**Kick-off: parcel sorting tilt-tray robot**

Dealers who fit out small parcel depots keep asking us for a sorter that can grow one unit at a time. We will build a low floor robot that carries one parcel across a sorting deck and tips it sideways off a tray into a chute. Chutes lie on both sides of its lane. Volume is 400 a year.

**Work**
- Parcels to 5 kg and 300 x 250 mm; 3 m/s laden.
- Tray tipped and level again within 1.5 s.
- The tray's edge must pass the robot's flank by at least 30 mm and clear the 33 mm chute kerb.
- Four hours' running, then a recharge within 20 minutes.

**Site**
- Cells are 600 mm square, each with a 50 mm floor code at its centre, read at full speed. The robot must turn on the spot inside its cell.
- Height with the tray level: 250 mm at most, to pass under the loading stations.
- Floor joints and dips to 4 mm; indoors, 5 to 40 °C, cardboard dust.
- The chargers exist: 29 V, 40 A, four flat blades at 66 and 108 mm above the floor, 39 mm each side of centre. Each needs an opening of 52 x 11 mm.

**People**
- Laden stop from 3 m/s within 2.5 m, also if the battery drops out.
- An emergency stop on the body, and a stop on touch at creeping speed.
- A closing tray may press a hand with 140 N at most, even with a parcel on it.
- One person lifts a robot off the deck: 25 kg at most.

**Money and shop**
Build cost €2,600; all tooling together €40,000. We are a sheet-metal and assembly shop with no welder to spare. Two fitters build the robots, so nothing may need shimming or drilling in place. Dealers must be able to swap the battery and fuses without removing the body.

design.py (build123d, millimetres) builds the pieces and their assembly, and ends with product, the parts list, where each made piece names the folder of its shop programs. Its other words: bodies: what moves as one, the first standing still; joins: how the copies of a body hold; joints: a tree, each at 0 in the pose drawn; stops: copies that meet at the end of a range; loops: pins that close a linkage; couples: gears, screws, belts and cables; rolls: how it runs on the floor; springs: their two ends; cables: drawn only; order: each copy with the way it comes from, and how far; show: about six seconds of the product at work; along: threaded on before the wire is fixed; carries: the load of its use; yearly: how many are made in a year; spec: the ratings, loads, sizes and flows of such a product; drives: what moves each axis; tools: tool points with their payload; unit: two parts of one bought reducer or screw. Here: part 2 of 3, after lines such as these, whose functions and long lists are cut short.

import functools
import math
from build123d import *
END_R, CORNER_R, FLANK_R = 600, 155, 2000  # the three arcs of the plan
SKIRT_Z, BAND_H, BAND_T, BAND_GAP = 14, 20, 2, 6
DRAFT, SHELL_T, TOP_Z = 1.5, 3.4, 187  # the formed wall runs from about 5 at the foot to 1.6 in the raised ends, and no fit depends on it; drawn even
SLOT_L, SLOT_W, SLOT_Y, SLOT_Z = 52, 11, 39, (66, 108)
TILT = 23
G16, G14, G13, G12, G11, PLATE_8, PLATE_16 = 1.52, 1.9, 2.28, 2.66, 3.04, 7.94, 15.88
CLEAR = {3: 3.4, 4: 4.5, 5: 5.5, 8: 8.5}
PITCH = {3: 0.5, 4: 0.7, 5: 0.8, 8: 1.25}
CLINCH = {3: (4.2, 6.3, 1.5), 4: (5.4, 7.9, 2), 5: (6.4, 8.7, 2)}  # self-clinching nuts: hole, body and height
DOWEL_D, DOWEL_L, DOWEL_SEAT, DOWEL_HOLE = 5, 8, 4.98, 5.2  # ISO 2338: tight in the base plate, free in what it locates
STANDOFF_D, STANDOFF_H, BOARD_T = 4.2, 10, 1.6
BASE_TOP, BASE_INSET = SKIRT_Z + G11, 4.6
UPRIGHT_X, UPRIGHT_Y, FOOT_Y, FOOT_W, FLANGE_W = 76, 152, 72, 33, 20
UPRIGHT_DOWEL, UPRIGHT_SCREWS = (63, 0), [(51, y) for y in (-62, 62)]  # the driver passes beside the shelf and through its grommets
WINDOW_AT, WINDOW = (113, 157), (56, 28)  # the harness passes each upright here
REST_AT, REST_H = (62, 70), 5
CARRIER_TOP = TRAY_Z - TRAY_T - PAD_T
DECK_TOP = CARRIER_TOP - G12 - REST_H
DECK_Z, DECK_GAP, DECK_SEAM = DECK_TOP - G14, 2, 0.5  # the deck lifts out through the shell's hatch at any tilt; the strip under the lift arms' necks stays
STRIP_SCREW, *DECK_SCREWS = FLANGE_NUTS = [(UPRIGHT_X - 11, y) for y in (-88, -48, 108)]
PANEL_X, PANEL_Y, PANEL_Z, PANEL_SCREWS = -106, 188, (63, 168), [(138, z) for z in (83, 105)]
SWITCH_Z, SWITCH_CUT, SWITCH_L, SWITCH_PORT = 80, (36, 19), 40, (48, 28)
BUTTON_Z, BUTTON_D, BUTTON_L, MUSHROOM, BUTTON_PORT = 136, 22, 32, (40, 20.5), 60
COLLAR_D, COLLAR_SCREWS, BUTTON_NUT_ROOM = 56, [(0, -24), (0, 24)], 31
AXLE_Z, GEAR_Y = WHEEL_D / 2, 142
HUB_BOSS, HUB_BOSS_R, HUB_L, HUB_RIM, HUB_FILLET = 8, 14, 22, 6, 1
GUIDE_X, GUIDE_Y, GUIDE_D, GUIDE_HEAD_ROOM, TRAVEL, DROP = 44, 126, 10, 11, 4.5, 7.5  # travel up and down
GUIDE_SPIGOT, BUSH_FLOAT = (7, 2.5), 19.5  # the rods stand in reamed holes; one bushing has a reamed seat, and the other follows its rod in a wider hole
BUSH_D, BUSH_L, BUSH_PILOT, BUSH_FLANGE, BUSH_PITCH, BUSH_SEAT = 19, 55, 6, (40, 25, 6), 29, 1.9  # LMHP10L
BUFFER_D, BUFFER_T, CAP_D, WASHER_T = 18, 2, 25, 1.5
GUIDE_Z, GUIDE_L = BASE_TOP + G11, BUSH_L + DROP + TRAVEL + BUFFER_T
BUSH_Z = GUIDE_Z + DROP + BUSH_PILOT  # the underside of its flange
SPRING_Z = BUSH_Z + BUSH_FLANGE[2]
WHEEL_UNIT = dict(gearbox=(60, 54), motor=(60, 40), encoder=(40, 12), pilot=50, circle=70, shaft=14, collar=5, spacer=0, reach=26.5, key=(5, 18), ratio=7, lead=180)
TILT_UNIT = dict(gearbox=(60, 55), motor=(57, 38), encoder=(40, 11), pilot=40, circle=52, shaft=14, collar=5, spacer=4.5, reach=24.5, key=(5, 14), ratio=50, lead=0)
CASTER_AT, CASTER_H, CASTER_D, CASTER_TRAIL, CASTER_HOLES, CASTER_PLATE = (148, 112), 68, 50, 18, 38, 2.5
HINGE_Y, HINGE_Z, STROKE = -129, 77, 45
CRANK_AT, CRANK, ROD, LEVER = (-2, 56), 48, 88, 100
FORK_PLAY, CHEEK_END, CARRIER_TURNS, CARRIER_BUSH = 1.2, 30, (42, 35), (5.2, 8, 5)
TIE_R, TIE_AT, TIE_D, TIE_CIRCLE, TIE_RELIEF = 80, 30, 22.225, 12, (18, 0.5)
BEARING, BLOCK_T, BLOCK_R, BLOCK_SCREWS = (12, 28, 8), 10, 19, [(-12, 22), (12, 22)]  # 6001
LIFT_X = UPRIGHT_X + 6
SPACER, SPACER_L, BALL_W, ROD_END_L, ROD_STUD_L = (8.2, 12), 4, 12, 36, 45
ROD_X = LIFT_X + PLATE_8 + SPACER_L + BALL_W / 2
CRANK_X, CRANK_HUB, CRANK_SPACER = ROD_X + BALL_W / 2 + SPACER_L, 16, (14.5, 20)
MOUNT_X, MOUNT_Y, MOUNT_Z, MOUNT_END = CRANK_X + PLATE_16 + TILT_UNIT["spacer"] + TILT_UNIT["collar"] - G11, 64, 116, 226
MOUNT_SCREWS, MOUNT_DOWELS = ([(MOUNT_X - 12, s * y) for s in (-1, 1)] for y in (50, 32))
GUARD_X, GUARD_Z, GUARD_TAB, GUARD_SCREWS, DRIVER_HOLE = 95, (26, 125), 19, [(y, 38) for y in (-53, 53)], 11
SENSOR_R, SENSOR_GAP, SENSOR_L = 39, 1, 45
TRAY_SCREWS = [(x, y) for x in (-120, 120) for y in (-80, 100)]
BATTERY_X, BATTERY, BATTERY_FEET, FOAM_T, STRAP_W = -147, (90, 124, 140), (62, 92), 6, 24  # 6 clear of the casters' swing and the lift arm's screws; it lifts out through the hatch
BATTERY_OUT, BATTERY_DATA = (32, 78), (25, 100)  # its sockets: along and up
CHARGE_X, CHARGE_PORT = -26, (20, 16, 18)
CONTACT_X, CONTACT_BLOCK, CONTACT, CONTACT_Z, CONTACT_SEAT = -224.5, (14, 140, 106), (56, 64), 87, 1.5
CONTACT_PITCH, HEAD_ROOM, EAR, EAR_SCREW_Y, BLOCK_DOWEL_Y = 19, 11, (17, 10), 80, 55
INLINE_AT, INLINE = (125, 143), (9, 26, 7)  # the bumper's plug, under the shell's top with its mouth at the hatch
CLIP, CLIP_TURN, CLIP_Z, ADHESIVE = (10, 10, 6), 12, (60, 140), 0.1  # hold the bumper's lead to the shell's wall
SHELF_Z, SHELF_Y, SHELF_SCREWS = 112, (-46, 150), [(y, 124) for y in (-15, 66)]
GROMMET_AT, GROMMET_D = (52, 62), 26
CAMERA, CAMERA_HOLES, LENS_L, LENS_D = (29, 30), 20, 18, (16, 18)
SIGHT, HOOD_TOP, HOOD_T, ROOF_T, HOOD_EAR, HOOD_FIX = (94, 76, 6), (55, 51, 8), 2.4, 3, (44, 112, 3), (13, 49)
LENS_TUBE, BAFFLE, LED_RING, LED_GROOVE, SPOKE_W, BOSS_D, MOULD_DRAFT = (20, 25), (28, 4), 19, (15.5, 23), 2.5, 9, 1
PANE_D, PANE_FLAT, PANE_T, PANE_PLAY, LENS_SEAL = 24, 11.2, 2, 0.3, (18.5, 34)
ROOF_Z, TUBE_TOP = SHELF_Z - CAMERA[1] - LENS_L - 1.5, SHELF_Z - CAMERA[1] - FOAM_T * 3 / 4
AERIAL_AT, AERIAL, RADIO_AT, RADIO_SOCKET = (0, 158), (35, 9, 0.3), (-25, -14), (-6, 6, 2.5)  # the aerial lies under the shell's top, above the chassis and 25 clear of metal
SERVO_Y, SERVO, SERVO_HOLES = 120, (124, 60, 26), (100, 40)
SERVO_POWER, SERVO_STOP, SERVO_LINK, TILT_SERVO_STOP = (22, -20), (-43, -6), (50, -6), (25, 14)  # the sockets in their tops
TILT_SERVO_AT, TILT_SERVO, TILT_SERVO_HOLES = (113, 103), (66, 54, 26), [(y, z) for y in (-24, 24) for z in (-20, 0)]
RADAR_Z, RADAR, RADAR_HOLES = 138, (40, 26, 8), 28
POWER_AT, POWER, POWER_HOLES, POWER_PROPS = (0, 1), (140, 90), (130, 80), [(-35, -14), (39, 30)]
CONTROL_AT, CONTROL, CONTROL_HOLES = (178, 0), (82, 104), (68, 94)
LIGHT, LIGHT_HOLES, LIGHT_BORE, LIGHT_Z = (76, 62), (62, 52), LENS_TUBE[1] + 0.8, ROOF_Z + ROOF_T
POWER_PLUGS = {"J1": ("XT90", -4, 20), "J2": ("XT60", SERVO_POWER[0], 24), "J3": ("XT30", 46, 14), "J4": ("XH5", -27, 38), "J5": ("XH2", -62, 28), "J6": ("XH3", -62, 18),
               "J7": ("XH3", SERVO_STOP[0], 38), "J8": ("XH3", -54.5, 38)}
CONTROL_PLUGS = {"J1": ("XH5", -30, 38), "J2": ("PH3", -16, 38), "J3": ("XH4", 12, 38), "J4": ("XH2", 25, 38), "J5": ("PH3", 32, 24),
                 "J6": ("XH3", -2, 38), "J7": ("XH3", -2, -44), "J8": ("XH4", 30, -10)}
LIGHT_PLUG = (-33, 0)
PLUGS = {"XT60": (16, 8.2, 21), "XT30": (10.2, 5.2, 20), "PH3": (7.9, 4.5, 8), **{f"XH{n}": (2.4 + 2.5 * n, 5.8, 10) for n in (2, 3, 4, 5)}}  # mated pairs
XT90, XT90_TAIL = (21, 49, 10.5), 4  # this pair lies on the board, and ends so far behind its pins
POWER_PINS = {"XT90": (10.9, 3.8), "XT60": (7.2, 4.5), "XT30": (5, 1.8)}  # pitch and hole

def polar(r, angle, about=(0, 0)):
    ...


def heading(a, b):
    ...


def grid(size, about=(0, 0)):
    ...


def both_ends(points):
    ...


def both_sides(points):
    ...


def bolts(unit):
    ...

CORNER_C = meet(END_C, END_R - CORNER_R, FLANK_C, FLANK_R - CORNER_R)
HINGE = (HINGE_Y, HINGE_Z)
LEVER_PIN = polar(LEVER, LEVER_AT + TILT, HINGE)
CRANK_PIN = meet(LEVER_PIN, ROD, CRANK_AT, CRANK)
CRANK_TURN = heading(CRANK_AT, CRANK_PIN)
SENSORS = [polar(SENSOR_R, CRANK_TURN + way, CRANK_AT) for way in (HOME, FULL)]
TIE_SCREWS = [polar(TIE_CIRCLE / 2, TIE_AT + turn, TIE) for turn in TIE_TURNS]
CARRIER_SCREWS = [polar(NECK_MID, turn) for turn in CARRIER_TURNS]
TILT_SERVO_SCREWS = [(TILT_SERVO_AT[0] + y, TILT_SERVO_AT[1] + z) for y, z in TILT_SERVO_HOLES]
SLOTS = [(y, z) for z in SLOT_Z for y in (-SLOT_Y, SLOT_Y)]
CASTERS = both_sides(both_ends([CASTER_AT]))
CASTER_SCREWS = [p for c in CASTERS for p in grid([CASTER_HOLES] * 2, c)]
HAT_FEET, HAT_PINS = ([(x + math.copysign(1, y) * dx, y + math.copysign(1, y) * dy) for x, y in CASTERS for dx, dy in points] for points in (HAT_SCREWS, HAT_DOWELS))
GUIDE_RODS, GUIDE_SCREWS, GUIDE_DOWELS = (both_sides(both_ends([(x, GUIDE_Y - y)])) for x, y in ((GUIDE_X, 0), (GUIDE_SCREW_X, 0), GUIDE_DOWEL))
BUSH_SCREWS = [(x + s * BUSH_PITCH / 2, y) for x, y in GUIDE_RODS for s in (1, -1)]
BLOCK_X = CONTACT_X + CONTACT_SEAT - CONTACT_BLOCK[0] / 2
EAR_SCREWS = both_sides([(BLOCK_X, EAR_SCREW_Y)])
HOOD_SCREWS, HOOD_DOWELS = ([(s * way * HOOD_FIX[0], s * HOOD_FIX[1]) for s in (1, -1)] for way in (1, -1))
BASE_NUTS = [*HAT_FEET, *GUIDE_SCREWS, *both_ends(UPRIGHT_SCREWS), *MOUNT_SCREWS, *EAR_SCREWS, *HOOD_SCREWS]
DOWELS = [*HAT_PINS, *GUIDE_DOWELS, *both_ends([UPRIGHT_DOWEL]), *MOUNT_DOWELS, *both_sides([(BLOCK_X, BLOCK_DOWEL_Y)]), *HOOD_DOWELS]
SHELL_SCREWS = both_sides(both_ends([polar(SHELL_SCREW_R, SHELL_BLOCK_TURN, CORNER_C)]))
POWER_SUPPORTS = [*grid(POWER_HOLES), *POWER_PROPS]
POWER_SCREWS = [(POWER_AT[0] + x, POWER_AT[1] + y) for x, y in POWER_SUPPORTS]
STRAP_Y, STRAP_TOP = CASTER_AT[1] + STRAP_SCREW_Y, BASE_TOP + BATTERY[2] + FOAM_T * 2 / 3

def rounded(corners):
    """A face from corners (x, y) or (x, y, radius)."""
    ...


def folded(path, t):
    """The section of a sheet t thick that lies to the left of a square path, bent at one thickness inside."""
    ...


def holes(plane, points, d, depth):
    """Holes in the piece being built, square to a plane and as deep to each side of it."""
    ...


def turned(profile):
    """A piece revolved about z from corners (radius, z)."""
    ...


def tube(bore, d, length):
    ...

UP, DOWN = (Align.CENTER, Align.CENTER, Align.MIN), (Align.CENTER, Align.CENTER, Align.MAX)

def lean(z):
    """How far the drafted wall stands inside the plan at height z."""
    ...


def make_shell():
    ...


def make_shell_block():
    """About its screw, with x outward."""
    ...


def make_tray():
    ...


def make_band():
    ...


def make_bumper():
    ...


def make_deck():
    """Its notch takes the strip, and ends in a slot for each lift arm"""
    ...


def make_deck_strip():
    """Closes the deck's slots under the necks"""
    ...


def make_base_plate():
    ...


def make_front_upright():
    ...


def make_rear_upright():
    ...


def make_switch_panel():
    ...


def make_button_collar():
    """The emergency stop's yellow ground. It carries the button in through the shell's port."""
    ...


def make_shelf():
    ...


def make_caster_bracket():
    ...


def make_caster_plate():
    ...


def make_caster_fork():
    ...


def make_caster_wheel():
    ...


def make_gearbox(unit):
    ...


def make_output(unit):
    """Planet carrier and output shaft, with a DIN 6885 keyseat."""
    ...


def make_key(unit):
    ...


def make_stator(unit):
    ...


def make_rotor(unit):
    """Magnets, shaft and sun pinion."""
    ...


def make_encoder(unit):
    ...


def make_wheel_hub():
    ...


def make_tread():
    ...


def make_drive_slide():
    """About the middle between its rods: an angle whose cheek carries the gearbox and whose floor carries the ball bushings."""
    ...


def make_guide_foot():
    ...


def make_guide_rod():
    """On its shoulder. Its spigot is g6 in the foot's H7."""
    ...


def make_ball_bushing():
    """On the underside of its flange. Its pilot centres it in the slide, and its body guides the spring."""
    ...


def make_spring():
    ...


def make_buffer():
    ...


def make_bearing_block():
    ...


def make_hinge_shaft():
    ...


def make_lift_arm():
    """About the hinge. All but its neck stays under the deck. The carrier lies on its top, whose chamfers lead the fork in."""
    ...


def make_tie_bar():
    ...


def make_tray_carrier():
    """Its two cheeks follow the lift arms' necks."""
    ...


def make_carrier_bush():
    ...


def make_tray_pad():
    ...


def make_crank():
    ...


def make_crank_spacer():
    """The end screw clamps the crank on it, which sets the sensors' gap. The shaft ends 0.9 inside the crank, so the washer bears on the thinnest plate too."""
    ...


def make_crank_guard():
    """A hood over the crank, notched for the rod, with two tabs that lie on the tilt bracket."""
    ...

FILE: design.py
def make_tilt_bracket():
    web, lip, top = Plane.YZ.offset(MOUNT_X), RADAR[0] / 2 + 2, RADAR_Z + 10
    with BuildPart() as bracket:
        extrude(Plane.XZ * folded([(MOUNT_X - 22, BASE_TOP), (MOUNT_X + G11, BASE_TOP), (MOUNT_X + G11, MOUNT_Z), (MOUNT_END + G11, MOUNT_Z), (MOUNT_END + G11, top)], G11), MOUNT_Y, both=True)
        side = [(MOUNT_X - 22, MOUNT_Y, 4), (MOUNT_END - 6, MOUNT_Y, 6), (MOUNT_END - 6, lip, 2), (MOUNT_END + 6, lip)]
        extrude(rounded(side + [(p[0], -p[1], *p[2:]) for p in side[::-1]]), top, mode=Mode.INTERSECT)
        with BuildSketch(Plane.XY.offset(MOUNT_Z)):
            with Locations((CONTROL_AT[0] - 2, 0)):
                RectangleRounded(56, 76, 10)
        extrude(amount=G11, mode=Mode.SUBTRACT)
        holes(web, [CRANK_AT], TILT_UNIT["pilot"] + 0.3, 4)
        holes(web, [(CRANK_AT[0] + y, CRANK_AT[1] + z) for y, z in bolts(TILT_UNIT)], CLEAR[5], 4)
        holes(web, SENSORS, CLEAR[8], 4)
        holes(web, GUARD_SCREWS, CLEAR[4], 4)
        holes(Plane.XY.offset(BASE_TOP), MOUNT_SCREWS, CLEAR[5], 4)
        holes(Plane.XY.offset(BASE_TOP), MOUNT_DOWELS, DOWEL_HOLE, 4)
        holes(Plane.XY.offset(MOUNT_Z), grid(CONTROL_HOLES, CONTROL_AT), STANDOFF_D, 4)
        holes(Plane.YZ.offset(MOUNT_END), both_ends([(RADAR_HOLES / 2, RADAR_Z)]), CLEAR[3], 4)
    return bracket.part


def make_rod_end():
    """Female rod end M8: eye about z, shank along +x."""
    with BuildPart() as eye:
        Cylinder(12, 9)
        with Locations(Location((11, 0, 0), (0, 90, 0))):
            Cone(4.4, 6.25, 6, align=UP)
        with Locations(Location((17, 0, 0), (0, 90, 0))):
            Cylinder(6.25, ROD_END_L - 17, align=UP)
        Sphere(8, mode=Mode.SUBTRACT)
        holes(Plane.YZ.offset(ROD_END_L), [(0, 0)], 8, 16)
    return eye.part


def make_rod_ball():
    with BuildPart() as ball:
        Sphere(7.95)
        Box(20, 20, BALL_W, mode=Mode.INTERSECT)
        Hole(4.02)
    return ball.part


def make_rod_spacer():
    return tube(*SPACER, SPACER_L)


# ---------------------------------------------------------------- electrics
def make_battery():
    x, y, z = BATTERY
    with BuildPart() as pack:
        with BuildSketch():
            RectangleRounded(x, y, 6)
        extrude(amount=z)
        with Locations(*grid(BATTERY_FEET)):
            Cone(6.5, 7, 2.5, align=DOWN)
        with Locations(*both_sides([(CHARGE_X, SLOT_Y)])):
            with Locations((0, 0, z)):
                Box(*CHARGE_PORT, align=UP)
        with Locations(*[(along, y / 2, up) for along, up in (BATTERY_OUT, BATTERY_DATA)]):
            Box(XT90[0], 8, XT90[2])
    return pack.part


def make_battery_strap():
    leg, foot, seat = BATTERY[1] / 2 + 0.5, STRAP_Y + 7, CASTER_H + G13
    with BuildPart() as strap:
        extrude(Plane.YZ * folded([(-foot, seat), (-leg, seat), (-leg, STRAP_TOP), (leg, STRAP_TOP), (leg, seat), (foot, seat)], G16), STRAP_W / 2, both=True)
        holes(Plane.XY.offset(seat), both_sides([(0, STRAP_Y)]), CLEAR[5], 3)
    return strap.part


def make_battery_pad():
    with BuildPart() as pad:
        Box(STRAP_W, BATTERY[1] - 12, FOAM_T, align=UP)
    return pad.part


TERMINALS = [(s * SLOT_Y, CONTACT_Z) for s in (1, -1)]  # each clamps its lug to the copper, with no plastic between
CONTACT_SCREWS = [(y + s * CONTACT_PITCH, z) for y, z in TERMINALS for s in (1, -1)]
SEAT_W = CONTACT[0] + 0.6
GUIDES = [(y, z - BASE_TOP) for y, z in SLOTS]


def contact_block_outline():
    _, w, h = CONTACT_BLOCK
    side = [(w / 2 + EAR[0], 0, 2), (w / 2 + EAR[0], EAR[1], 2), (w / 2, EAR[1], 4.5), (w / 2, h, 5)]
    return rounded(side + [(-p[0], *p[1:]) for p in side[::-1]])


def make_contact_block():
    """Guides the charger's blades to the contacts behind it. x lies across the robot, y up from the base plate, and the seats in the face z = 0."""
    t, _, h = CONTACT_BLOCK
    with BuildPart() as block:
        extrude(contact_block_outline(), -t)
        with Locations(*both_ends([(SLOT_Y, h / 2)])):
            Box(SEAT_W, h, 2 * CONTACT_SEAT, mode=Mode.SUBTRACT)
        with BuildSketch():
            with Locations(*GUIDES):
                SlotOverall(SLOT_L, SLOT_W)
        extrude(amount=-t, mode=Mode.SUBTRACT)
        holes(Plane.XY, [(y, z - BASE_TOP) for y, z in CONTACT_SCREWS], CLEAR[5], t)
        holes(Plane.XY, [(y, z - BASE_TOP) for y, z in TERMINALS], HEAD_ROOM, t)
        holes(Plane.XZ, both_ends([(EAR_SCREW_Y, -t / 2)]), CLEAR[5], EAR[1])
        holes(Plane.XZ, both_ends([(BLOCK_DOWEL_Y, -t / 2)]), DOWEL_HOLE, DOWEL_L)
    return block.part


def make_charging_contact():
    with BuildPart() as contact:
        with BuildSketch():
            RectangleRounded(*CONTACT, 4)
        extrude(amount=G11)
        holes(Plane.XY, [(k * CONTACT_PITCH, 0) for k in (-1, 0, 1)], CLEAR[5], 4)
    return contact.part


def make_lug():
    with BuildPart() as lug:
        extrude(rounded([(-5.5, -5.5, 5), (5.5, -5.5, 5), (4, 14), (-4, 14)]), 1.5)
        with Locations(Location((0, 11, 4), (-90, 0, 0))):
            Cylinder(4, 5, align=UP)
        Hole(2.65)
    return lug.part


def board(size, screws, bore=0, sockets=()):
    with BuildPart() as pcb:
        with BuildSketch():
            RectangleRounded(*size, 3)
        extrude(amount=BOARD_T)
        holes(Plane.XY, screws, 3.2, 2)
        if bore:
            Hole(bore / 2)
        for kind, x, y in sockets:
            if kind in POWER_PINS:
                pitch, d = POWER_PINS[kind]
                holes(Plane.XY, [(x + s * pitch / 2, y) for s in (1, -1)], d, 2)
    return pcb.part


def make_power_board():
    return board(POWER, POWER_SUPPORTS, sockets=POWER_PLUGS.values())


def make_controller_board():
    return board(CONTROL, grid(CONTROL_HOLES))


def make_light_board():
    return board(LIGHT, grid(LIGHT_HOLES), LIGHT_BORE)


def make_plug(kind):
    """A plug in its socket, keyed at pin 1."""
    x, y, z = PLUGS[kind]
    with BuildPart() as plug:
        extrude(rounded([(-x / 2, -y / 4), (y / 4 - x / 2, -y / 2), (x / 2, -y / 2), (x / 2, y / 2), (-x / 2, y / 2)]), 0.7 * z)
        Box(x - 1.6, y - 1.6, z, align=UP)
    return plug.part


def make_battery_plug():
    x, y, z = XT90
    with BuildPart() as plug:
        extrude(Plane.XZ.offset(XT90_TAIL) * rounded([(-x / 2 + z / 4, 0), (x / 2, 0), (x / 2, z), (-x / 2 + z / 4, z), (-x / 2, 0.75 * z), (-x / 2, z / 4)]), y, dir=(0, 1, 0))
    return plug.part


def make_bumper_plug():
    with BuildPart() as plug:
        Box(*INLINE, align=DOWN)
        Box(4, 10, INLINE[2] + 2, align=DOWN)  # latch
    return plug.part


def make_lead_clip():
    """On its adhesive face; the lead runs along y."""
    with BuildPart() as clip:
        Box(*CLIP[:2], 1, align=UP)
        Box(CLIP[2], CLIP[1] / 2, CLIP[2], align=UP)
        holes(Plane.XZ, [(0, CLIP[2] / 2)], 3.2, CLIP[1])
    return clip.part


def lens_pane(play=0):
    """The camera window's outline. Its flat sets the polariser's axis."""
    with BuildSketch() as outline:
        Circle(PANE_D / 2 + play)
        with Locations((PANE_FLAT + play, 0)):
            Rectangle(PANE_D, PANE_D, align=(Align.MIN, Align.CENTER), mode=Mode.SUBTRACT)
    return outline.sketch


def funnel(wall=0):
    """The room that the camera looks through, grown by wall. In its corners the ring light's bosses run down into the walls, cored from below."""
    width, foot, top = BOSS_D + 2 * (wall - HOOD_T), LIGHT_Z - 22, LIGHT_Z if wall else LIGHT_Z - 8
    with BuildPart() as room:
        for z, (x, y, r) in ((BASE_TOP, SIGHT), (ROOF_Z, HOOD_TOP)):
            with BuildSketch(Plane.XY.offset(z)):
                RectangleRounded(x + 2 * wall, y + 2 * wall, r + wall)
        loft()
        for corner in both_ends([(LIGHT_HOLES[0] / 2, LIGHT_HOLES[1] / 2)]):
            with BuildSketch(Plane.XY.offset(foot)):
                SlotOverall(math.hypot(*LIGHT_HOLES) + width, width, rotation=heading((0, 0), corner))
            extrude(amount=top - foot, taper=MOULD_DRAFT)
    return room.part


def make_camera_hood():
    """A funnel on the base plate. Its roof carries the ring light, and a tube that takes the lens and parts the two panes."""
    (bore, tube_r), (x, y, r), roof, top = (d / 2 for d in LENS_TUBE), HOOD_TOP, Plane.XY.offset(ROOF_Z), Plane.XY.offset(LIGHT_Z)
    outside, inside, seat, narrowing = funnel(HOOD_T), funnel(), lens_pane(PANE_PLAY), (TUBE_TOP - ROOF_Z) * math.tan(math.radians(MOULD_DRAFT))
    with BuildPart() as hood:
        add(outside)
        with BuildSketch(Plane.XY.offset(BASE_TOP)):
            RectangleRounded(*HOOD_EAR[:2], 6)
        extrude(amount=HOOD_EAR[2], taper=MOULD_DRAFT)
        ears = hood.edges().filter_by_position(Axis.Z, BASE_TOP + HOOD_EAR[2] - 0.01, BASE_TOP + HOOD_EAR[2] + 0.01)
        fillet(ears.sort_by(lambda e: e.center().length)[:2], HOOD_T / 2)  # the ears' roots
        with BuildSketch(roof):
            RectangleRounded(x + 2 * HOOD_T, y + 2 * HOOD_T, r + HOOD_T)
        extrude(amount=ROOF_T, taper=5 * MOULD_DRAFT)
        add(inside, mode=Mode.SUBTRACT)
        with BuildSketch(roof):
            Circle(LED_GROOVE[1])
            Circle(LED_GROOVE[0], mode=Mode.SUBTRACT)
            for turn in (0, 90):
                Rectangle(2 * LED_GROOVE[1] + 2, SPOKE_W, rotation=turn, mode=Mode.SUBTRACT)
        extrude(amount=ROOF_T, mode=Mode.SUBTRACT)
        with BuildSketch(roof):
            Circle(BAFFLE[0] / 2)
        extrude(amount=-BAFFLE[1], taper=MOULD_DRAFT)
        extrude(roof.offset(-BAFFLE[1]) * seat, BAFFLE[1], dir=(0, 0, 1), taper=MOULD_DRAFT, mode=Mode.SUBTRACT)
        add(turned([(0, ROOF_Z), (tube_r, ROOF_Z), (tube_r - narrowing, TUBE_TOP), (0, TUBE_TOP)]))
        add(turned([(0, ROOF_Z), (bore, ROOF_Z), (bore + narrowing, TUBE_TOP - 1), (bore + narrowing + 0.5, TUBE_TOP), (0, TUBE_TOP)]), mode=Mode.SUBTRACT)
        holes(top, grid(LIGHT_HOLES), 4, 6)
        holes(Plane.XY.offset(BASE_TOP), HOOD_SCREWS, CLEAR[5] + 0.5, HOOD_EAR[2])
        holes(Plane.XY.offset(BASE_TOP), HOOD_DOWELS, DOWEL_HOLE + 0.2, HOOD_EAR[2])
    return hood.part


def make_camera_window():
    outline = lens_pane()
    with BuildPart() as pane:
        extrude(outline, PANE_T, dir=(0, 0, 1))
    return pane.part


def make_light_window():
    x, y, r = HOOD_TOP
    with BuildPart() as pane:
        with BuildSketch():
            RectangleRounded(x - 2 * PANE_PLAY, y - 2 * PANE_PLAY, r)
            Circle(BAFFLE[0] / 2 + PANE_PLAY, mode=Mode.SUBTRACT)
        extrude(amount=PANE_T)
    return pane.part


def make_lens_seal():
    return tube(*LENS_SEAL, FOAM_T)


def make_aerial():
    """On its adhesive face."""
    with BuildPart() as aerial:
        Box(*AERIAL, align=DOWN)
        Box(6, 3, AERIAL[2] + 1.4, align=DOWN)  # the lead's solder
    return aerial.part


def make_camera():
    (root, rim), back, front = (d / 2 for d in LENS_D), -CAMERA[1], -CAMERA[1] - LENS_L
    with BuildPart() as camera:
        Box(CAMERA[0], CAMERA[0], CAMERA[1], align=DOWN)
        add(turned([(0, back), (root, back), (root, front + 8), (rim, front + 8), (rim, front), (6.5, front), (6, front + 2), (0, front + 2)]))
        holes(Plane.XY, grid([CAMERA_HOLES] * 2), 3, 6)
    return camera.part


def make_servo(size, pattern, sockets):
    """A servo drive on its heat plate, with sockets as (middle, size)."""
    with BuildPart() as servo:
        Box(*size, align=UP)
        chamfer(servo.edges().group_by(Axis.Z)[-1], 1.5)
        for at, box in sockets:
            with Locations(at):
                Box(*box)
        holes(Plane.XY, pattern, 4, 8)
    return servo.part


def make_wheel_servo():
    return make_servo(SERVO, grid(SERVO_HOLES), [*(((x, -SERVO[1] / 2, 16), (18, 6, 10)) for x in (-52, 52)), ((*SERVO_POWER, SERVO[2]), (16, 9, 8)),
                                                 *(((*p, SERVO[2]), (12, 6, 8)) for p in (SERVO_STOP, SERVO_LINK))])


def make_tilt_servo():
    top = TILT_SERVO[1] / 2
    return make_servo(TILT_SERVO, TILT_SERVO_HOLES, [((-18, top, 18), (14, 8, 9)), ((1, top, 14), (10, 8, 7)), ((TILT_SERVO_STOP[0], top, TILT_SERVO_STOP[1]), (10, 8, 7)),
                                                     ((-16, -13, TILT_SERVO[2]), (26, 10, 8)), ((20, 12, TILT_SERVO[2]), (10, 7, 8))])


def make_radar():
    with BuildPart() as radar:
        Box(*RADAR, align=UP)
        holes(Plane.XY, both_ends([(RADAR_HOLES / 2, 0)]), 3, 6)
    return radar.part


def make_sensor():
    return turned([(0, 0), (3.6, 0), (4, -0.4), (4, 5 - SENSOR_L), (3, 5 - SENSOR_L), (2.5, -SENSOR_L), (0, -SENSOR_L)])


def make_main_switch():
    with BuildPart() as switch:
        Box(SWITCH_CUT[0] - 0.2, SWITCH_CUT[1] - 0.2, SWITCH_L, align=DOWN)
        Box(SWITCH_CUT[0] + 3, SWITCH_CUT[1] + 3, 2, align=UP)
        extrude(Plane.XZ * rounded([(-12, 2), (12, 2), (12, 6), (0, 3.5), (-12, 3)]), 7.5, both=True)
        with Locations(*[(s * SWITCH_CUT[0] / 2, 0, -G13 - 0.05) for s in (1, -1)]):  # snap lugs
            Box(1.2, 8, 3, align=DOWN)
    return switch.part


def make_stop_button():
    r, (d, h) = BUTTON_D / 2, MUSHROOM
    return turned([(0, h), (d / 2 - 6, h, 20), (d / 2, h - 3, 2), (d / 2, 11), (9, 9), (9, 3), (14, 3), (14, 0), (r, 0), (r, -14), (r - 1, -14), (r - 1, -BUTTON_L), (0, -BUTTON_L)])


def make_edge_trim():
    with BuildPart() as trim:
        with BuildSketch(Plane.XY.offset(-1)):
            RectangleRounded(WINDOW[0] + 3, WINDOW[1] + 3, 9.5)
            RectangleRounded(WINDOW[0] - 2, WINDOW[1] - 2, 7, mode=Mode.SUBTRACT)
        extrude(amount=G14 + 2)
        with BuildSketch():
            Rectangle(2 * WINDOW[0], 2 * WINDOW[1])
            RectangleRounded(*WINDOW, 8, mode=Mode.SUBTRACT)
        extrude(amount=G14, mode=Mode.SUBTRACT)
    return trim.part


def make_grommet():
    r = GROMMET_D / 2
    return turned([(r - 2, -1.5), (r + 1.5, -1.5), (r + 1.5, 0), (r, 0), (r, G14), (r + 1.5, G14), (r + 1.5, G14 + 1.5), (r - 2, G14 + 1.5)])


# ---------------------------------------------------------------- standard parts
@functools.cache
def make_screw(size, length, cap=False):
    """ISO 7380 button head, or ISO 4762 cap head."""
    r = size / 2
    d, h = (1.7 * size, size) if cap else (min(1.9 * size, 14), 0.55 * size)
    head = [(d / 2, h - 0.5), (d / 2 - 0.4, h)] if cap else [(d / 2, 0.15 * h), (0.44 * d, 0.45 * h), (0.22 * d, h)]
    with BuildPart() as screw:
        add(turned([(0, -length), (r - 0.4, -length), (r, 0.4 - length), (r, 0), (d / 2, 0), *head, (0, h)]))
        with BuildSketch(Plane.XY.offset(h)):
            RegularPolygon((0.4 if cap else 0.3) * size, 6, major_radius=False)
        extrude(amount=-0.6 * h, mode=Mode.SUBTRACT)
    return screw.part


@functools.cache
def make_nut(bore, flats, height):
    with BuildPart() as nut:
        with BuildSketch():
            RegularPolygon(flats / 2, 6, major_radius=False)
            Circle(bore / 2, mode=Mode.SUBTRACT)
        extrude(amount=height)
    return nut.part


def make_lock_nut():
    with BuildPart() as nut:
        add(make_nut(5, 8, 4.7))
        add(tube(5, 7.5, 6.2))
    return nut.part


def make_stud(d, length):
    return turned([(0, 0), (d / 2, 0), (d / 2, -length), (0, -length)])


def make_clinch_nut(size):
    shank, body, height = CLINCH[size]
    return turned([(size / 2, -0.9), (shank / 2, -0.9), (shank / 2, 0), (body / 2, 0), (body / 2, height), (size / 2, height)])


def make_dowel():
    r = DOWEL_D / 2
    return turned([(0, 0), (r - 0.2, 0), (r, 0.8), (r, DOWEL_L - 0.8), (r - 0.2, DOWEL_L), (0, DOWEL_L)])


def make_insert(size=5, length=6):
    return turned([(size / 2, 0), (size / 2 + 0.5, 0), (size / 2 + 0.5, -length), (size / 2, -length)])


def make_rest_pad():
    return turned([(0, 0), (10, 0), (8.4, -REST_H), (0, -REST_H)])


# ---------------------------------------------------------------- placing
X, Y, Z = Vector(1, 0, 0), Vector(0, 1, 0), Vector(0, 0, 1)
SIDES = (1, -1)  # left and right, or front and rear


def at(point, z=Z, x=None):
    """A place whose z axis points along z."""
    return Plane(origin=point, z_dir=z, x_dir=x or (Y if abs(z.X) > 0.5 else X)).location


def on_x(x, point, turn=0):
    """A place at x whose own x and y are the robot's y and z, turned about the robot's x."""
    return at((x, *point), X) * Rot(0, 0, turn)


def off_wall(gap, z):
    """A place on the line of the lead clips, so far from their adhesive."""
    return *polar(CORNER_R - lean(z) - SHELL_T - ADHESIVE - gap, CLIP_TURN, CORNER_C), z


TIPPED = Pos(0, *HINGE) * Rot(TILT, 0, 0) * Pos(0, -HINGE_Y, -HINGE_Z)
WHEEL_UNITS = [at((0, s * GEAR_Y, AXLE_Z), s * Y) for s in SIDES]
HUBS = [p * Pos(0, 0, WHEEL_UNIT["collar"]) for p in WHEEL_UNITS]
TILT_UNIT_AT = at((MOUNT_X + G11, *CRANK_AT), -X)
TILT_SHAFT_AT = TILT_UNIT_AT * Rot(0, 0, -CRANK_TURN)
CRANK_PLACE = on_x(CRANK_X, CRANK_AT, CRANK_TURN)
ROD_PLACE = on_x(ROD_X, CRANK_PIN, heading(CRANK_PIN, LEVER_PIN))
ROD_EYES = [ROD_PLACE, ROD_PLACE * Pos(ROD, 0, 0) * Rot(0, 0, 180)]
BEARINGS = [at((s * (UPRIGHT_X - BEARING[2]), *HINGE), s * X) for s in SIDES]
POWER_Z, CONTROL_Z = SHELF_Z + STANDOFF_H, MOUNT_Z + STANDOFF_H

SOCKETS = [*((kind, (POWER_AT[0] + x, POWER_AT[1] + y, POWER_Z + BOARD_T)) for kind, x, y in POWER_PLUGS.values()),
           *((kind, (CONTROL_AT[0] + x, CONTROL_AT[1] + y, CONTROL_Z + BOARD_T)) for kind, x, y in CONTROL_PLUGS.values()), ("XH2", (*LIGHT_PLUG, LIGHT_Z + BOARD_T))]
CONTACT_BACK = CONTACT_X + G11
GUIDES_AT = [Pos(0, s * GUIDE_Y) * Rot(0, 0, 90 - 90 * s) for s in SIDES]
SHELL_BLOCKS = [Pos(x, y, BASE_TOP) * Rot(0, 0, heading((math.copysign(CORNER_C[0], x), math.copysign(CORNER_C[1], y)), (x, y))) for x, y in SHELL_SCREWS]
CLIP_WAY = Vector(*polar(-1, CLIP_TURN), -math.tan(math.radians(DRAFT))).normalized()
CLIPS = [at(off_wall(0, z), CLIP_WAY, Vector(*polar(1, CLIP_TURN + 90))) for z in CLIP_Z]
COLLAR_AT = at((PANEL_X, PANEL_Y, BUTTON_Z), Y)


def each(places, piece):
    return [place * piece for place in places]


def level(points, z, way=Z):
    return [at((*p, z), way) for p in points]


def on_cheek(end, gap):
    """The places of the carrier's screws, so far outside the front (1) or rear (-1) lift arm."""
    return [TIPPED * at((end * (LIFT_X + PLATE_8 + gap), HINGE_Y + y, HINGE_Z + z), end * X) for y, z in CARRIER_SCREWS]


def plugs(kind):
    return each([Pos(*p) for k, p in SOCKETS if k == kind], make_plug(kind))


if __name__ == "__main__":
    assembly = Compound(children=[
        Pos(0, 0, SKIRT_Z) * make_base_plate(),  # Base plate-1
        *each(level(BASE_NUTS, SKIRT_Z, -Z), make_clinch_nut(5)),  # Base nut
        *each(level(DOWELS, SKIRT_Z), make_dowel()),  # Dowel
        Location() * make_shell(),  # Shell-1
        Pos(0, 0, SKIRT_Z) * make_band(),  # Band-1
        Pos(0, 0, SKIRT_Z) * make_bumper(),  # Bumper-1
        *each(SHELL_BLOCKS, make_shell_block()),  # Shell block
        *each(level(SHELL_SCREWS, BASE_TOP, -Z), make_insert()),  # Shell insert
        *each(level(SHELL_SCREWS, SKIRT_Z, -Z), make_screw(5, 8)),  # Shell screw
        Pos(0, 0, DECK_Z) * make_deck(),  # Deck-1
        Pos(0, 0, DECK_Z) * make_deck_strip(),  # Deck strip-1
        *each(level(both_ends(DECK_SCREWS) + both_ends([STRIP_SCREW]), DECK_TOP), make_screw(4, 6)),  # Deck screw
        *each(level(both_ends([REST_AT]), DECK_TOP, -Z), make_rest_pad()),  # Rest pad
        Location() * make_switch_panel(),  # Switch panel-1
        *each([at((-UPRIGHT_X, *p), X) for p in PANEL_SCREWS], make_clinch_nut(4)),  # Panel nut
        *each([at((-UPRIGHT_X - G14 - G13, *p), -X) for p in PANEL_SCREWS], make_screw(4, 8)),  # Panel screw
        at((PANEL_X, PANEL_Y, SWITCH_Z), Y) * make_main_switch(),  # Main switch-1
        COLLAR_AT * make_button_collar(),  # Button collar-1
        *each([COLLAR_AT * at((*p, -G13), -Z) for p in COLLAR_SCREWS], make_clinch_nut(3)),  # Collar nut
        *each([COLLAR_AT * Pos(*p, G16) for p in COLLAR_SCREWS], make_screw(3, 6)),  # Collar screw
        COLLAR_AT * Pos(0, 0, G16) * make_stop_button(),  # Stop button-1
        COLLAR_AT * Pos(0, 0, -3) * make_nut(BUTTON_D, 25, 3),  # Button nut-1
        Location() * make_front_upright(),  # Front upright-1
        Location() * make_rear_upright(),  # Rear upright-1
        *each(level(both_ends(FLANGE_NUTS), DECK_Z - G14, -Z), make_clinch_nut(4)),  # Flange nut
        *each(level(both_ends(UPRIGHT_SCREWS), BASE_TOP + G14), make_screw(5, 8)),  # Upright screw
        *each([at((s * UPRIGHT_X, *WINDOW_AT), s * X) for s in SIDES], make_edge_trim()),  # Edge trim
        *each([Pos(x, y) * Rot(0, 0, 180 * (y < 0)) for x, y in CASTERS], make_caster_bracket()),  # Caster bracket
        *each(level(HAT_FEET, BASE_TOP + G13), make_screw(5, 8)),  # Bracket screw
        *each(level(CASTERS, 0), make_caster_plate()),  # Caster plate
        *each(level(CASTERS, 0), make_caster_fork()),  # Caster fork
        *each([at((x - CASTER_TRAIL, y, CASTER_D / 2), Y) for x, y in CASTERS], make_caster_wheel()),  # Caster wheel
        *each(level(CASTER_SCREWS, CASTER_H + G13), make_clinch_nut(5)),  # Caster nut
        *each(level(CASTER_SCREWS, CASTER_H - CASTER_PLATE, -Z), make_screw(5, 8)),  # Caster screw
        *each([p * Pos(0, 0, BASE_TOP) for p in GUIDES_AT], make_guide_foot()),  # Guide foot
        *each(level(GUIDE_SCREWS, GUIDE_Z), make_screw(5, 8)),  # Foot screw
        *each(level(GUIDE_RODS, GUIDE_Z), make_guide_rod()),  # Guide rod
        *each([*level(GUIDE_RODS, BASE_TOP, -Z), *level(GUIDE_RODS, GUIDE_Z + GUIDE_L + WASHER_T)], make_screw(5, 10)),  # Guide screw
        *each(level(GUIDE_RODS, GUIDE_Z + GUIDE_L - BUFFER_T), make_buffer()),  # Buffer
        *each(level(GUIDE_RODS, SPRING_Z), make_spring()),  # Spring
        *each(level(GUIDE_RODS, GUIDE_Z + GUIDE_L), tube(5.3, CAP_D, WASHER_T)),  # Spring washer
        *each(GUIDES_AT, make_drive_slide()),  # Drive slide
        *each(level(GUIDE_RODS, BUSH_Z), make_ball_bushing()),  # Ball bushing
        *each(level(BUSH_SCREWS, BUSH_Z + BUSH_SEAT), make_screw(4, 6, True)),  # Bushing screw
        *each(WHEEL_UNITS, make_gearbox(WHEEL_UNIT)),  # Wheel gearbox
        *each(WHEEL_UNITS, make_output(WHEEL_UNIT)),  # Wheel shaft
        *each(WHEEL_UNITS, make_stator(WHEEL_UNIT)),  # Wheel stator
        *each(WHEEL_UNITS, make_rotor(WHEEL_UNIT)),  # Wheel rotor
        *each(WHEEL_UNITS, make_encoder(WHEEL_UNIT)),  # Wheel encoder
        *each([p * Pos(*b, G11) for p in WHEEL_UNITS for b in bolts(WHEEL_UNIT)], make_screw(5, 12, True)),  # Gearbox screw
        *each(WHEEL_UNITS, make_key(WHEEL_UNIT)),  # Wheel key
        *each(HUBS, make_wheel_hub()),  # Wheel hub
        *each(HUBS, make_tread()),  # Tread
        *each([p * Pos(0, 0, HUB_L) for p in HUBS], tube(5.3, 20, WASHER_T)),  # Wheel washer
        *each([p * Pos(0, 0, HUB_L + WASHER_T) for p in HUBS], make_screw(5, 12, True)),  # Wheel screw
        *each([at((s * UPRIGHT_X, *HINGE), s * X, s * Y) for s in SIDES], make_bearing_block()),  # Bearing block
        *each([at((s * (UPRIGHT_X + G14), HINGE_Y + y, HINGE_Z + z), s * X) for s in SIDES for y, z in BLOCK_SCREWS], make_screw(5, 10)),  # Block screw
        *each(BEARINGS, tube(17.7, BEARING[1], BEARING[2])),  # Bearing outer ring
        *each(BEARINGS, tube(BEARING[0], 17.1, BEARING[2])),  # Bearing inner ring
        *each([at((s * UPRIGHT_X, *HINGE), s * X) for s in SIDES], make_hinge_shaft()),  # Hinge shaft
        *each([on_x(x, HINGE, TILT) for x in (LIFT_X, -LIFT_X - PLATE_8)], make_lift_arm()),  # Lift arm
        on_x(0, polar(TIE_R, TIE_AT + TILT, HINGE), TIE_AT + TILT) * make_tie_bar(),  # Tie bar-1
        *each([TIPPED * at((s * (LIFT_X + PLATE_8), HINGE_Y + y, HINGE_Z + z), s * X) for s in SIDES for y, z in TIE_SCREWS], make_screw(5, 20)),  # Tie screw
        TIPPED * make_tray_carrier(),  # Tray carrier-1
        *each(on_cheek(1, 0), make_carrier_bush()),  # Carrier bush
        *each(on_cheek(1, CARRIER_BUSH[2]), make_screw(5, 12)),  # Carrier bush screw
        *each(on_cheek(-1, G12), make_screw(5, 10)),  # Carrier screw
        TIPPED * make_tray(),  # Tray-1
        *each([TIPPED * Pos(x, y, CARRIER_TOP) * Rot(0, 0, 180 * (x < 0)) for x, y in TRAY_SCREWS], make_tray_pad()),  # Tray pad
        *each([TIPPED * p for p in level(TRAY_SCREWS, CARRIER_TOP, -Z)], make_insert()),  # Tray insert
        *each([TIPPED * p for p in level(TRAY_SCREWS, CARRIER_TOP - G12, -Z)], make_screw(5, 8)),  # Tray screw
        Location() * make_tilt_bracket(),  # Tilt bracket-1
        *each(level(MOUNT_SCREWS, BASE_TOP + G11), make_screw(5, 8)),  # Tilt bracket screw
        Location() * make_crank_guard(),  # Crank guard-1
        *each([at((MOUNT_X - G16, *p), -X) for p in GUARD_SCREWS], make_clinch_nut(4)),  # Guard nut
        *each([at((MOUNT_X + G11, *p), X) for p in GUARD_SCREWS], make_screw(4, 8)),  # Guard screw
        TILT_UNIT_AT * make_gearbox(TILT_UNIT),  # Tilt gearbox-1
        TILT_SHAFT_AT * make_output(TILT_UNIT),  # Tilt shaft-1
        TILT_UNIT_AT * make_stator(TILT_UNIT),  # Tilt stator-1
        TILT_UNIT_AT * make_rotor(TILT_UNIT),  # Tilt rotor-1
        TILT_UNIT_AT * make_encoder(TILT_UNIT),  # Tilt encoder-1
        *each([TILT_UNIT_AT * Pos(*b, G11) for b in bolts(TILT_UNIT)], make_screw(5, 12)),  # Tilt motor screw
        TILT_SHAFT_AT * make_key(TILT_UNIT),  # Crank key-1
        CRANK_PLACE * make_crank(),  # Crank-1
        TILT_SHAFT_AT * Pos(0, 0, TILT_UNIT["collar"]) * make_crank_spacer(),  # Crank spacer-1
        at((CRANK_X, *CRANK_AT), -X) * tube(5.3, 20, WASHER_T),  # Crank washer-1
        at((CRANK_X - WASHER_T, *CRANK_AT), -X) * make_screw(5, 12, True),  # Crank end screw-1
        *each(ROD_EYES, make_rod_end()),  # Rod end
        *each(ROD_EYES, make_rod_ball()),  # Rod ball
        ROD_PLACE * at(((ROD + ROD_STUD_L) / 2, 0, 0), X) * make_stud(8, ROD_STUD_L),  # Rod stud-1
        *each([p * at((ROD_END_L, 0, 0), X) for p in ROD_EYES], make_nut(8, 13, 4)),  # Rod nut
        at((ROD_X - BALL_W / 2, *CRANK_PIN), -X) * make_screw(8, 30),  # Crank screw-1
        at((ROD_X + BALL_W / 2, *LEVER_PIN), X) * make_screw(8, 25),  # Arm screw-1
        *each([at((CRANK_X, *CRANK_PIN), -X), at((LIFT_X + PLATE_8, *LEVER_PIN), X)], make_rod_spacer()),  # Rod spacer
        *each([at((CRANK_X + PLATE_16 + SENSOR_GAP, *p), -X) for p in SENSORS], make_sensor()),  # Tilt sensor
        *each([at((x, *p), way) for p in SENSORS for x, way in ((MOUNT_X, -X), (MOUNT_X + G11, X))], make_nut(8, 13, 4)),  # Sensor nut
        Pos(BATTERY_X, 0, BASE_TOP) * make_battery(),  # Battery-1
        Pos(-CASTER_AT[0], 0, BASE_TOP + BATTERY[2]) * make_battery_pad(),  # Battery pad-1
        Pos(-CASTER_AT[0], 0) * make_battery_strap(),  # Battery strap-1
        *each(level(both_sides([(-CASTER_AT[0], STRAP_Y)]), CASTER_H + G13 + G16), make_screw(5, 6)),  # Strap screw
        *each(level(both_sides([(-CASTER_AT[0], STRAP_Y)]), CASTER_H, -Z), make_clinch_nut(5)),  # Strap nut
        at((CONTACT_X + CONTACT_SEAT, 0, BASE_TOP), X) * make_contact_block(),  # Contact block-1
        *each(level(EAR_SCREWS, BASE_TOP + EAR[1]), make_screw(5, 16)),  # Contact block screw
        *each([at((CONTACT_X, s * SLOT_Y, CONTACT_Z), X) for s in SIDES], make_charging_contact()),  # Charging contact
        *each([at((BLOCK_X - CONTACT_BLOCK[0] / 2, *p), -X) for p in CONTACT_SCREWS], make_screw(5, 25)),  # Contact screw
        *each([at((CONTACT_X, *p), -X) for p in TERMINALS], make_screw(5, 12)),  # Terminal screw
        *each([at((CONTACT_BACK, *p), X) for p in TERMINALS], make_lug()),  # Cable lug
        *each([*(at((CONTACT_BACK, *p), X) for p in CONTACT_SCREWS), *(at((CONTACT_BACK + 1.5, *p), X) for p in TERMINALS)], make_lock_nut()),  # Contact nut
        Pos(*INLINE_AT, TOP_Z - SHELL_T - ADHESIVE) * make_bumper_plug(),  # Bumper plug-1
        *each(CLIPS, make_lead_clip()),  # Lead clip
        Location() * make_shelf(),  # Shelf-1
        *each([at((s * (UPRIGHT_X - G14), *p), -s * X) for s in SIDES for p in SHELF_SCREWS], make_clinch_nut(4)),  # Shelf nut
        *each([at((s * (UPRIGHT_X + G14), *p), s * X) for s in SIDES for p in SHELF_SCREWS], make_screw(4, 6)),  # Shelf screw
        *each(level(both_ends([GROMMET_AT]), SHELF_Z), make_grommet()),  # Grommet
        Pos(0, 0, SHELF_Z) * make_camera(),  # Code camera-1
        *each(level(grid([CAMERA_HOLES] * 2), SHELF_Z + G14), make_screw(3, 6)),  # Camera screw
        Pos(0, 0, SHELF_Z - CAMERA[1] - FOAM_T) * make_lens_seal(),  # Lens seal-1
        Location() * make_camera_hood(),  # Camera hood-1
        *each(level(HOOD_SCREWS, BASE_TOP + HOOD_EAR[2]), make_screw(5, 8)),  # Hood screw
        *each(level(grid(LIGHT_HOLES), LIGHT_Z), make_insert(3, 4)),  # Hood insert
        Pos(0, 0, ROOF_Z - PANE_T) * make_camera_window(),  # Camera window-1
        Pos(0, 0, ROOF_Z - PANE_T) * make_light_window(),  # Light window-1
        Pos(*AERIAL_AT, TOP_Z - SHELL_T - ADHESIVE) * make_aerial(),  # Aerial-1
        Pos(0, SERVO_Y, SHELF_Z + G14) * make_wheel_servo(),  # Wheel servo drive-1
        at((UPRIGHT_X + G14, *TILT_SERVO_AT), X) * make_tilt_servo(),  # Tilt servo drive-1
        *each([*level(grid(SERVO_HOLES, (0, SERVO_Y)), SHELF_Z, -Z), *(at((UPRIGHT_X, *p), -X) for p in TILT_SERVO_SCREWS)], make_screw(4, 8)),  # Servo screw
        at((MOUNT_END + G11, 0, RADAR_Z), X) * make_radar(),  # Obstacle radar-1
        *each([at((MOUNT_END, s * RADAR_HOLES / 2, RADAR_Z), -X) for s in SIDES], make_screw(3, 8)),  # Radar screw
        Pos(*POWER_AT, POWER_Z) * make_power_board(),  # Power board-1
        Pos(*CONTROL_AT, CONTROL_Z) * make_controller_board(),  # Controller board-1
        at((0, 0, LIGHT_Z + BOARD_T), -Z) * make_light_board(),  # Light board-1
        *each([*level(POWER_SCREWS, SHELF_Z), *level(grid(CONTROL_HOLES, CONTROL_AT), MOUNT_Z)], tube(3, STANDOFF_D, STANDOFF_H)),  # Board standoff
        *each([*level(POWER_SCREWS, POWER_Z + BOARD_T), *level(grid(CONTROL_HOLES, CONTROL_AT), CONTROL_Z + BOARD_T), *level(grid(LIGHT_HOLES), LIGHT_Z + BOARD_T)], make_screw(3, 6)),  # Board screw
        Pos(*SOCKETS[0][1]) * make_battery_plug(),  # Plug XT90-1
        *plugs("XT60"),  # Plug XT60
        *plugs("XT30"),  # Plug XT30
        *plugs("PH3"),  # Plug PH3
        *plugs("XH2"),  # Plug XH2
        *plugs("XH3"),  # Plug XH3
        *plugs("XH4"),  # Plug XH4
        *plugs("XH5"),  # Plug XH5
    ])


# ---------------------------------------------------------------- the product
def made(name, material, finish):
    return {name: {"folder": name.lower().replace(" ", "_"), "material": material, "finish": finish}}


def bought(name, what, finish, grams, **more):
    return {name: {"bought": what, "finish": finish, "grams": grams, **more}}


def standard(what, *names):
    return {name: {"bought": what} for name in names}


def female(d, starts, way, depth, pitch=None):
    return [{"male": False, "d": d, "pitch": pitch or PITCH[d], "from": list(p), "to": list(Vector(*p) + way * depth)} for p in starts]


def gearmotor(name, what, unit, grams):
    return {**bought(f"{name} gearbox", what, "steel", grams[0], threads=female(5, [(*b, 0) for b in bolts(unit)], -Z, 10)),
            **bought(f"{name} shaft", what, "steel", grams[1], threads=female(5, [(0, 0, unit["reach"])], -Z, 13)),
            **bought(f"{name} stator", what, "black paint", grams[2]), **bought(f"{name} rotor", what, "steel", grams[3]), **bought(f"{name} encoder", what, "dark grey plastic", grams[4])}


def some(name, *numbers):
    return [f"{name}-{n}" for n in numbers]


def span(name, first, last):
    return some(name, *range(first, last + 1))


def plugs_on(first, last):
    """The copies of the plugs in SOCKETS[first:last]."""
    return [f"Plug {kind}-{sum(k == kind for k, _ in SOCKETS[:i + 1])}" for i, (kind, _) in enumerate(SOCKETS)][first:last]


def put(copies, way=None, travel=30, **more):
    return {"put": [copies] if isinstance(copies, str) else copies, **({"from": list(way), "travel": travel} if way else {}), **more}


def group(name, *steps):
    return {"group": name, "steps": list(steps)}


def nth(name, n, count, skip=0):
    """The nth set of count copies."""
    return span(name, skip + count * (n - 1) + 1, skip + count * n)


def strap_nuts(n):
    """Only the rear brackets carry the battery's strap."""
    return [] if n % 2 else some("Strap nut", n // 2)


def unit_parts(name, n):
    return [f"{name} {part}-{n}" for part in ("gearbox", "shaft", "stator", "rotor", "encoder")]


def cable(d, colour, *corners, start="frame"):
    """A cable along straight runs, with each corner bent at 3.3 diameters."""
    points = [Vector(*p) for p in corners]
    ways = [(b - a).normalized() for a, b in zip(points, points[1:])]
    through = [(points[0], ways[0])]
    for corner, u, v in zip(points[1:], ways, ways[1:]):
        r, half = 3.3 * d, math.radians(u.get_angle(v)) / 2
        middle = corner + (v - u).normalized() * (r / math.cos(half) - r)
        through += [(corner - u * (r * math.tan(half)), u), (middle, (u + v).normalized()), (corner + v * (r * math.tan(half)), v)]
    through.append((points[-1], ways[-1]))
    through = [(p, w) for k, (p, w) in enumerate(through) if k in (0, len(through) - 1) or min((p - through[k - 1][0]).length, (p - points[-1]).length) > 2]
    return {"d": d, "finish": f"{colour} rubber", "through": [[start if k == 0 else "frame", [round(v, 2) for v in p], [round(v, 3) for v in w]] for k, (p, w) in enumerate(through)]}


def plug_top(board, ref, z=None):
    """Where a cable leaves a plug, or the corner above it at height z."""
    middle, table, floor = {"power": (POWER_AT, POWER_PLUGS, POWER_Z), "control": (CONTROL_AT, CONTROL_PLUGS, CONTROL_Z)}[board]
    kind, x, y = table[ref]
    return middle[0] + x, middle[1] + y, z or floor + BOARD_T + PLUGS[kind][2]


def inlet(pole):
    """From the plus (1) or minus (-1) of the battery's plug up to the harness."""
    x, y, z = SOCKETS[0][1]
    x, y, z = x + pole * POLE, y + XT90[1] - XT90_TAIL, z + XT90[2] / 2
    return [(x, y, z), (x, y + 17, z), (x, y + 17, HIGH)]


def rise(board, ref, z, y=None):
    """From a plug up to height z, and on along y."""
    x, _, _ = top = plug_top(board, ref, z)
    return [plug_top(board, ref), top] + ([] if y is None else [(x, y, z)])


LOW, MID, HIGH, OVER = 152, 157.5, 163, 168  # the layers of the harness
GLAND_Y, LEAD_Y = GEAR_Y - WHEEL_UNIT["gearbox"][1] - 26, GEAR_Y - WHEEL_UNIT["gearbox"][1] - WHEEL_UNIT["motor"][1] - 6
SERVO_IN, SERVO_TOP = (SERVO_Y - SERVO[1] / 2 - 3, SHELF_Z + G14 + 16), SHELF_Z + G14 + SERVO[2] + 4
TILT_GLAND_X, TILT_LEAD_X = MOUNT_X + G11 + TILT_UNIT["gearbox"][1] + 26, MOUNT_X + G11 + TILT_UNIT["gearbox"][1] + TILT_UNIT["motor"][1] + 6
TILT_SERVO_X, TILT_SERVO_TOP = UPRIGHT_X + G14 + TILT_SERVO[2] + 4, TILT_SERVO_AT[1] + TILT_SERVO[1] / 2 + 4
SENSOR_X = CRANK_X + PLATE_16 + SENSOR_GAP + SENSOR_L
LEAD_Z = TOP_Z - SHELL_T - ADHESIVE - INLINE[2] / 2
PACK_X, PACK_Y, PACK_Z, POLE = BATTERY_X + BATTERY_OUT[0], BATTERY[1] / 2 + 4, BASE_TOP + BATTERY_OUT[1], POWER_PINS["XT90"][0] / 2
DATA_X, DATA_Z, CHARGE_Z = BATTERY_X + BATTERY_DATA[0], BASE_TOP + BATTERY_DATA[1], BASE_TOP + BATTERY[2] + CHARGE_PORT[2] / 2
TILT_STOP_X, TILT_STOP_Y = UPRIGHT_X + G14 + TILT_SERVO_STOP[1], TILT_SERVO_AT[0] + TILT_SERVO_STOP[0]
COAX_X, COAX_Y = (sum(p[k] for p in (CONTROL_AT, RADIO_AT, RADIO_SOCKET)) for k in (0, 1))
COAX_Z, AERIAL_Z = CONTROL_Z + BOARD_T + RADIO_SOCKET[2], TOP_Z - SHELL_T - ADHESIVE - AERIAL[2] - 0.7
SIDE_Y = MOUNT_Y + 4
TRAY_UP = Vector(0, *polar(1, 90 + TILT))
ROD_WAY = Vector(0, *polar(1, heading(CRANK_PIN, LEVER_PIN)))
CRANK_WAY = Vector(0, *polar(1, CRANK_TURN))
HANDS, ENDS = [(1, "left", 1), (2, "right", -1)], [(1, "front", 1), (2, "rear", -1)]
CORNERS = list(enumerate(("front left", "rear left", "front right", "rear right"), 1))
BOARD_PLUGS = {"Power board-1": plugs_on(0, 8), "Controller board-1": plugs_on(8, 16), "Light board-1": plugs_on(16, 17)}
STEEL, ZINC, ALU = "steel DC01", "zinc steel", "aluminium 5052-H32"
CASTER = "swivel plate caster 50 x 20, polyurethane wheel, 40 kg"
ROD_END = "female rod end M8, spherical bearing, SI8"

product = {
    "name": "Tilt-tray parcel sorting robot",
    "yearly": 400,
    "pieces": {
        **made("Shell", "ABS", "#ea4a20 plastic"), **made("Tray", "ABS", "black plastic"), **made("Band", "rubber EPDM", "black rubber"), **made("Deck", ALU, "light grey paint"),
        **made("Deck strip", ALU, "light grey paint"), **made("Base plate", "mild steel S235", ZINC), **made("Front upright", STEEL, ZINC), **made("Rear upright", STEEL, ZINC), **made("Shelf", ALU, "aluminium"),
        **made("Caster bracket", STEEL, ZINC), **made("Guide foot", STEEL, ZINC), **made("Drive slide", STEEL, ZINC), **made("Spring", "spring steel", "steel"),
        **made("Buffer", "rubber NR", "black rubber"), **made("Wheel hub", "aluminium 6061-T6", "aluminium"), **made("Tread", "TPU", "#c8b41e plastic"),
        **made("Bearing block", "aluminium 6061-T6", "aluminium"), **made("Hinge shaft", "stainless steel 303", "stainless steel"), **made("Lift arm", "aluminium 6061-T6", "aluminium"),
        **made("Tie bar", "aluminium 6061-T6", "aluminium"), **made("Tray carrier", ALU, "aluminium"), **made("Tray pad", "ABS", "black plastic"),
        **made("Tilt bracket", STEEL, ZINC), **made("Crank", "structural steel S355", "blackened steel"), **made("Crank guard", ALU, "aluminium"), **made("Switch panel", STEEL, "black paint"),
        **made("Rod spacer", "stainless steel 303", "stainless steel"), **made("Crank spacer", "stainless steel 303", "stainless steel"), **made("Carrier bush", "stainless steel 303", "stainless steel"),
        **made("Shell block", "ABS", "black plastic"), **made("Button collar", ALU, "yellow paint"),
        **made("Battery strap", STEEL, ZINC), **made("Battery pad", "foam", "black foam"), **made("Contact block", "acetal (POM)", "black plastic"), **made("Charging contact", "copper", "copper"),
        **made("Camera hood", "ABS", "black plastic"), **made("Lens seal", "foam", "black foam"), **made("Light window", "acrylic", "clear"),
        **made("Camera window", "acrylic", "clear"), **made("Power board", "FR4", "green plastic"), **made("Controller board", "FR4", "green plastic"), **made("Light board", "FR4", "white plastic"),
        **gearmotor("Wheel", "brushless servo gearmotor 24 V 150 W 3000 rpm, 7:1 planetary gearbox, 2500 line encoder", WHEEL_UNIT, (520, 330, 350, 130, 30)),
        **gearmotor("Tilt", "brushless servo gearmotor 24 V 60 W 3000 rpm, 50:1 planetary gearbox, 1000 line encoder", TILT_UNIT, (540, 340, 290, 120, 30)),
        **bought("Caster plate", CASTER, ZINC, 70), **bought("Caster fork", CASTER, ZINC, 60), **bought("Caster wheel", CASTER, "dark grey plastic", 35),
        **bought("Rod end", ROD_END, ZINC, 34, threads=female(8, [(ROD_END_L, 0, 0)], -X, 16)), **bought("Rod ball", ROD_END, "steel", 10),
        **bought("Guide rod", "hardened and ground linear shaft 10 g6 x 69, one end stepped to 7 g6, both ends tapped M5", "steel", 39,
                 threads=[*female(5, [(0, 0, -GUIDE_SPIGOT[1])], Z, 12), *female(5, [(0, 0, GUIDE_L)], -Z, 12)]),
        **bought("Ball bushing", "linear ball bearing LMHP10LUU, long, with pilot and oval flange, sealed", "steel", 100), **bought("Spring washer", "wide washer 5.3 x 25 x 1.5", ZINC, 5),
        **bought("Wheel key", "parallel key DIN 6885 A 5 x 5 x 18", "steel", 3), **bought("Crank key", "parallel key DIN 6885 A 5 x 5 x 14", "steel", 2.5),
        **bought("Wheel washer", "wide washer 5.3 x 20 x 1.5", ZINC, 3), **bought("Crank washer", "wide washer 5.3 x 20 x 1.5", ZINC, 3),

        **bought("Battery", "lithium iron phosphate battery pack 24 V 10 Ah, 40 A charge, with fuse, protection board and thermistor", "#24466e plastic", 3000),
        **bought("Wheel servo drive", "two-axis brushless servo drive 24 V, 2 x 15 A peak, CAN, with a built-in 120 ohm termination, logic supply and quick-stop input", "black paint", 280, threads=female(4, [(*p, 0) for p in grid(SERVO_HOLES)], Z, 8)),
        **bought("Tilt servo drive", "brushless servo drive 24 V, 8 A peak, CAN, with logic supply, quick-stop input and a stored torque limit for each way", "black paint", 120, threads=female(4, [(*p, 0) for p in TILT_SERVO_HOLES], Z, 8)),
        **bought("Code camera", "floor code reading camera 12 V 2 W, global shutter, 100 frames a second, 100 degree lens", "black paint", 70, threads=female(3, [(*p, 0) for p in grid([CAMERA_HOLES] * 2)], -Z, 6)),
        **bought("Obstacle radar", "24 GHz obstacle radar 12 V 0.6 W", "white plastic", 15, threads=female(3, [(s * RADAR_HOLES / 2, 0, 0) for s in SIDES], Z, 6)),
        **bought("Tilt sensor", "inductive proximity sensor M8 x 1, NPN, 3 mm, 12 V", "steel", 14, threads=[{"male": True, "d": 8, "pitch": 1, "from": [0, 0, 0], "to": [0, 0, 5 - SENSOR_L]}]),
        **bought("Aerial", "adhesive 2.4 GHz dipole aerial 35 x 9, with 400 of coaxial lead and U.FL plug", "black plastic", 0.3),
        **bought("Bumper", "safety edge strip 21 x 5, normally closed, 24 V", "black rubber", 200, material="rubber"),
        **bought("Bumper plug", "latching in-line connector, 3 ways, 3 A, in an adhesive holder", "black plastic", 3), **bought("Lead clip", "adhesive cable clip 3 mm", "black plastic", 0.3, material="PA6"),
        **bought("Main switch", "snap-in rocker switch with circuit breaker, 50 V DC 40 A", "black plastic", 55, material="PA6"),
        **bought("Stop button", "emergency stop button 22 mm, 40 mm mushroom, twist to release, normally closed, 24 V 3 A", "red plastic", 40, threads=[{"male": True, "d": BUTTON_D, "pitch": 1, "from": [0, 0, 0], "to": [0, 0, -14]}]),
        **bought("Button nut", "panel nut M22 x 1", "black plastic", 2, threads=female(BUTTON_D, [(0, 0, 0)], Z, 3, 1)),
        **bought("Cable lug", "ring terminal 10 mm2 M5", "tin", 4, material="copper"),
        **bought("Edge trim", "rubber edge grommet 56 x 28", "black rubber", 2, material="rubber"), **bought("Grommet", "rubber grommet 26", "black rubber", 2, material="rubber"),
        **bought("Plug XT90", "XT90 connector, plug and socket, 40 A, 90 A peak", "yellow plastic", 15),
        **bought("Plug XT60", "XT60 connector, plug and socket, 30 A", "yellow plastic", 7), **bought("Plug XT30", "XT30 connector, plug and socket, 15 A", "yellow plastic", 2),
        **bought("Plug PH3", "JST PH connector, 3 ways, plug and socket, 2 A", "white plastic", 0.3),
